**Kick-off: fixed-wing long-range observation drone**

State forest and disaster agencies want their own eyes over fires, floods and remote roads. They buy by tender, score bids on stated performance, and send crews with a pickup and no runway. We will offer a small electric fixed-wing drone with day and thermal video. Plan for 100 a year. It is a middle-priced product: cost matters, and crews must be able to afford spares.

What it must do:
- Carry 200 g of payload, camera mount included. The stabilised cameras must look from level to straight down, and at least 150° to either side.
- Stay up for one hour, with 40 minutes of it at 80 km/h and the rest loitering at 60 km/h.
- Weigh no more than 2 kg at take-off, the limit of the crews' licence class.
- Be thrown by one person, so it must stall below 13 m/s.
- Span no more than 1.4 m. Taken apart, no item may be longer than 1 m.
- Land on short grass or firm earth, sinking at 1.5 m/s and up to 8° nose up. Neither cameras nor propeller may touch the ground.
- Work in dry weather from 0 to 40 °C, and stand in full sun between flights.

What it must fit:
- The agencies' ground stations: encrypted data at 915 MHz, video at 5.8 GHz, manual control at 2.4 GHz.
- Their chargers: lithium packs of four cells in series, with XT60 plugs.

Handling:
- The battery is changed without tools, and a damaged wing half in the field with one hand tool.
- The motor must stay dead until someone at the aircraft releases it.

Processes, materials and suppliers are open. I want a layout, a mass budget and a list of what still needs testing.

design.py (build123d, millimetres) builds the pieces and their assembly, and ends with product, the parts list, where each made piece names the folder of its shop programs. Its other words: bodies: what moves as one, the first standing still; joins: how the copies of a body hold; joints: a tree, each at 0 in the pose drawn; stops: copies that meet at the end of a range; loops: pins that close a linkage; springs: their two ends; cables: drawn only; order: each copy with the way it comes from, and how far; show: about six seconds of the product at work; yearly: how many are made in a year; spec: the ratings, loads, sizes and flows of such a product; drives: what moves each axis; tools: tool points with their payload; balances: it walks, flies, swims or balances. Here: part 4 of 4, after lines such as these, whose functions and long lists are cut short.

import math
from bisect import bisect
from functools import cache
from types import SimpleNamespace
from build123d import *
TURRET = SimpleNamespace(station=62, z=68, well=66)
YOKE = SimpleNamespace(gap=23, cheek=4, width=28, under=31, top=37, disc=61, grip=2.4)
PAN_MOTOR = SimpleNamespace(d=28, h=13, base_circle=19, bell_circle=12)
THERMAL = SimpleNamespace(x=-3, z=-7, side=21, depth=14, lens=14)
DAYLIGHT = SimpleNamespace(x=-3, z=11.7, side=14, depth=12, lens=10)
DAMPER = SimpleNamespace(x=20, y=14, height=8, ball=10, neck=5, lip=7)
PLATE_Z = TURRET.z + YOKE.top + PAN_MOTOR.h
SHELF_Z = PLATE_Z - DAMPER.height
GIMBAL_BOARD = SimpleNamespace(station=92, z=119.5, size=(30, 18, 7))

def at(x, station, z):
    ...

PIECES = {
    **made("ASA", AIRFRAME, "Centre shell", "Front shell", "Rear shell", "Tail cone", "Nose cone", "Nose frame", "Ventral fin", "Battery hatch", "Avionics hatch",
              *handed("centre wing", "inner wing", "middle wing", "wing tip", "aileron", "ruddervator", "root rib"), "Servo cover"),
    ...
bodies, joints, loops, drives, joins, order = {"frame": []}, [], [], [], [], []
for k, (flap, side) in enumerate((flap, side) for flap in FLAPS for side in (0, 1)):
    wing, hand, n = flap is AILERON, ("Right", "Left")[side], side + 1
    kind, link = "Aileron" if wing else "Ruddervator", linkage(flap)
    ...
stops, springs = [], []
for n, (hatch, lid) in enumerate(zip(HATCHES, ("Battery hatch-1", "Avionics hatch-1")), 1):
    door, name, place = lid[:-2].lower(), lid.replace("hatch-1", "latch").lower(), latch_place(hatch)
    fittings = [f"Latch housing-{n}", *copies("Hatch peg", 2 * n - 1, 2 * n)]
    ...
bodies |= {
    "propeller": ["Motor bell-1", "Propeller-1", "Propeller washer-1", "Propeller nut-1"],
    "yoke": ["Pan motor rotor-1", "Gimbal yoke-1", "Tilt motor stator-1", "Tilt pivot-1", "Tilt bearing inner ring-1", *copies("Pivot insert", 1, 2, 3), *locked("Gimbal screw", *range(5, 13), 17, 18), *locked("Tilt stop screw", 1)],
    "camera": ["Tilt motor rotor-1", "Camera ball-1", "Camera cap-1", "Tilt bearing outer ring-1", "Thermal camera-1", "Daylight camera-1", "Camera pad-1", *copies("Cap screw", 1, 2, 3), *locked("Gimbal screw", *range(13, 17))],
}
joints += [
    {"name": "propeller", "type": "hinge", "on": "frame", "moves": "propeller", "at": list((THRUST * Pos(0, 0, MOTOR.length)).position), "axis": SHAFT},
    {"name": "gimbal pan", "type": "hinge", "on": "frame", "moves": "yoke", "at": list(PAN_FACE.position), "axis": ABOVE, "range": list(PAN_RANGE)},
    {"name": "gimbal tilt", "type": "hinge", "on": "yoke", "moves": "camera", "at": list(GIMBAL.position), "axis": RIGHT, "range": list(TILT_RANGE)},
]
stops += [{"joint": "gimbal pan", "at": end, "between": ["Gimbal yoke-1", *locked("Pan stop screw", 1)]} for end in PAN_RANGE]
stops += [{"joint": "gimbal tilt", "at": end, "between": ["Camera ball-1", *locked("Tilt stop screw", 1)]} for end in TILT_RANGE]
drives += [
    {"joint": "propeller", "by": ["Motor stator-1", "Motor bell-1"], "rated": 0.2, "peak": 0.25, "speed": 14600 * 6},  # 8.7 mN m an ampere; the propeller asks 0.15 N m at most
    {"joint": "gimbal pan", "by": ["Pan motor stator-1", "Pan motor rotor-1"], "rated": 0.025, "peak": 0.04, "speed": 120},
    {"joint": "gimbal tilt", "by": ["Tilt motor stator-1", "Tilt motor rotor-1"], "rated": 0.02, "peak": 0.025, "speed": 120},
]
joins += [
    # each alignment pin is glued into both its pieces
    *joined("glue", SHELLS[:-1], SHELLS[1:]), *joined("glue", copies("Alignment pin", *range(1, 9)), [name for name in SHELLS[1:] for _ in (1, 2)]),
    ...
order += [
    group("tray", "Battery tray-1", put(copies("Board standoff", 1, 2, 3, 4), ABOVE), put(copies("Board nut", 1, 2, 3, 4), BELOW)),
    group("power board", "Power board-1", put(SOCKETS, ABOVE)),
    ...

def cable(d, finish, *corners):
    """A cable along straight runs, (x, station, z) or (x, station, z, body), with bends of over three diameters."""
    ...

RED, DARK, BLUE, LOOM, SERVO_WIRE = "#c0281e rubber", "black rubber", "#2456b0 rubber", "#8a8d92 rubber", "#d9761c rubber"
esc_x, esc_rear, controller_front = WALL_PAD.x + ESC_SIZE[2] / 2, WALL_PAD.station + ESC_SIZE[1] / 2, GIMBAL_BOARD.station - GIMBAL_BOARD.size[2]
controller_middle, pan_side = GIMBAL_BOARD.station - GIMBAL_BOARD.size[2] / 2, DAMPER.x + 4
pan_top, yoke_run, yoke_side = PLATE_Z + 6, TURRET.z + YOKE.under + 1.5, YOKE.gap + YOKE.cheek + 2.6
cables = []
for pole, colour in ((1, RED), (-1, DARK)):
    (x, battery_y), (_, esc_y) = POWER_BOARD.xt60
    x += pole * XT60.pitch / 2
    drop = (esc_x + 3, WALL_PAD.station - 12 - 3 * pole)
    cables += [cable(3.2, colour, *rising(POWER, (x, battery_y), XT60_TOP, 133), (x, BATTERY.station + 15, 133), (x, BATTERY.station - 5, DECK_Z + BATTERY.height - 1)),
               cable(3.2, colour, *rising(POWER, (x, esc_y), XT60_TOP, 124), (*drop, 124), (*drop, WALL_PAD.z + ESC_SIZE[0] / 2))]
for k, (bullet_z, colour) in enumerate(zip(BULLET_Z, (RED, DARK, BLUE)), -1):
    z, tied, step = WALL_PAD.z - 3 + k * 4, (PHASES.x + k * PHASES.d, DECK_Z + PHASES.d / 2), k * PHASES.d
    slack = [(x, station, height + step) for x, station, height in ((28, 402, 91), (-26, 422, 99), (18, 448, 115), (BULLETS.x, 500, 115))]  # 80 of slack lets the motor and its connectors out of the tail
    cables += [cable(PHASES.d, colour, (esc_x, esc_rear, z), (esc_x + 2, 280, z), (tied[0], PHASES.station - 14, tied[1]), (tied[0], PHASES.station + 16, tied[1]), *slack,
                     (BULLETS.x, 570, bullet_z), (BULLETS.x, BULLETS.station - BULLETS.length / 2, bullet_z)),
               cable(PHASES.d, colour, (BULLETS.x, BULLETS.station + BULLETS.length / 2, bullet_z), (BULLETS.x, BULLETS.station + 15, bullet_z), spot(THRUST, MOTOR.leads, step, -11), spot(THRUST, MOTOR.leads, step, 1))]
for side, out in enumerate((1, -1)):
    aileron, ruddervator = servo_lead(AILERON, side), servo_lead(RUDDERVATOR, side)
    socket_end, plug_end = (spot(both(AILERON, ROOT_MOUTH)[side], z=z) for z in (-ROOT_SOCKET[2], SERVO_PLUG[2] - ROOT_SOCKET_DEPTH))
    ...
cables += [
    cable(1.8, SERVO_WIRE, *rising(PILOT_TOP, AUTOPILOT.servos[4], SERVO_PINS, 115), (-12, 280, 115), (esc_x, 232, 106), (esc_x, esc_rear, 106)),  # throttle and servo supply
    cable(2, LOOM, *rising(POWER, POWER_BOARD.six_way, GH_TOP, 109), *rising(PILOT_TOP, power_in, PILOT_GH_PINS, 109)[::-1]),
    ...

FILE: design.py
for k, colour in enumerate((DARK, LOOM)):  # windings and encoder of each gimbal motor; thermal and daylight camera
    out, y, lens = 1 - 2 * k, 1.3 * k - 0.65, (THERMAL, DAYLIGHT)[k]
    station, run, drop = TURRET.station + y, yoke_run + y, yoke_side + y
    # a loose half loop over the plate takes up the twist of the pan
    spine = lambda side: [(side * 5, controller_front, pan_top - y), (side * 5, controller_front - 5, pan_top - y), (side * (17 + y), TURRET.station + 9, pan_top - y), (side * (17 + y), station, pan_top - y),
                          (side * 0.8, station, pan_top - y), (side * 0.8, station, run, "yoke")]
    # the pan motor's own leads loop round the plate, one on each side, with 20 of slack: only the dampers hold the gimbal
    loop = [(GIMBAL_BOARD.size[0] / 2, controller_middle, pan_top + 1), (pan_side, controller_middle, pan_top + 1), (pan_side, TURRET.station, pan_top + 1),
            (pan_side, TURRET.station, PLATE_Z - 1.8), (PAN_MOTOR.d / 2 - 1, TURRET.station, PLATE_Z - 1.8)]
    cables += [cable(1.2, colour, *((out * x, s, z) for x, s, z in loop)),
               cable(1.2, colour, *spine(1), (drop, TURRET.station, run, "yoke"), (drop, TURRET.station, TURRET.z + 9.5 - y, "yoke"), (YOKE.gap, TURRET.station, TURRET.z + 9.5 - y, "yoke")),
               cable(1.2, colour, *spine(-1), (-drop, TURRET.station, run, "yoke"), (-drop, TURRET.station, TURRET.z - y, "yoke"), (-16.5, station, TURRET.z - y, "camera"),
                     (lens.x - lens.side / 2, station, TURRET.z + lens.z / 2, "camera"))]

product = {
    "name": "Fixed-wing long-range ISR drone",
    "yearly": 100,
    "pieces": PIECES, "bodies": bodies, "joins": joins, "joints": joints, "loops": loops, "stops": stops, "springs": springs, "drives": drives, "cables": cables, "order": order,
    "tools": [{"on": "Nose frame-1", "at": list(at(0, TURRET.station + DAMPER.y + 10, SHELF_Z)), "payload_kg": 0.2}],
    "balances": True,
    "show": [
        {"move": {"propeller": 720, "gimbal tilt": -45}, "seconds": 1},
        {"move": {"propeller": 2160, "right aileron servo": 30, "left aileron servo": -30, "gimbal pan": 120}, "seconds": 1.2, "steady": True},
        {"move": {"propeller": 3600, "right aileron servo": -30, "left aileron servo": 30, "right ruddervator servo": 30, "left ruddervator servo": -30, "gimbal pan": -20}, "seconds": 1.2, "steady": True},
        {"move": {"propeller": 5040, "right aileron servo": 0, "left aileron servo": 0, "right ruddervator servo": -30, "left ruddervator servo": -30, "gimbal pan": 0, "gimbal tilt": -90}, "seconds": 1.2, "steady": True},
        {"move": {"propeller": 6480, "right ruddervator servo": 30, "left ruddervator servo": 30, "gimbal tilt": 50}, "seconds": 1.2, "steady": True},
        {"move": {"propeller": 7200, "right ruddervator servo": 0, "left ruddervator servo": 0, "gimbal tilt": 0}, "seconds": 0.8},
    ],
    # in solid filament this one takes off at about 1,650 g with gimbal and cables, and stalls at 11.4 m/s
    # 95 W is the mean of an hour: the climb, 40 minutes at 80 km/h (104 W) and the rest at 60 km/h (63 W)
    "spec": {"grams": 1480, "size": [1200, 700, None], "volts": 14.4, "watts": 95, "run_hours": 1},
}
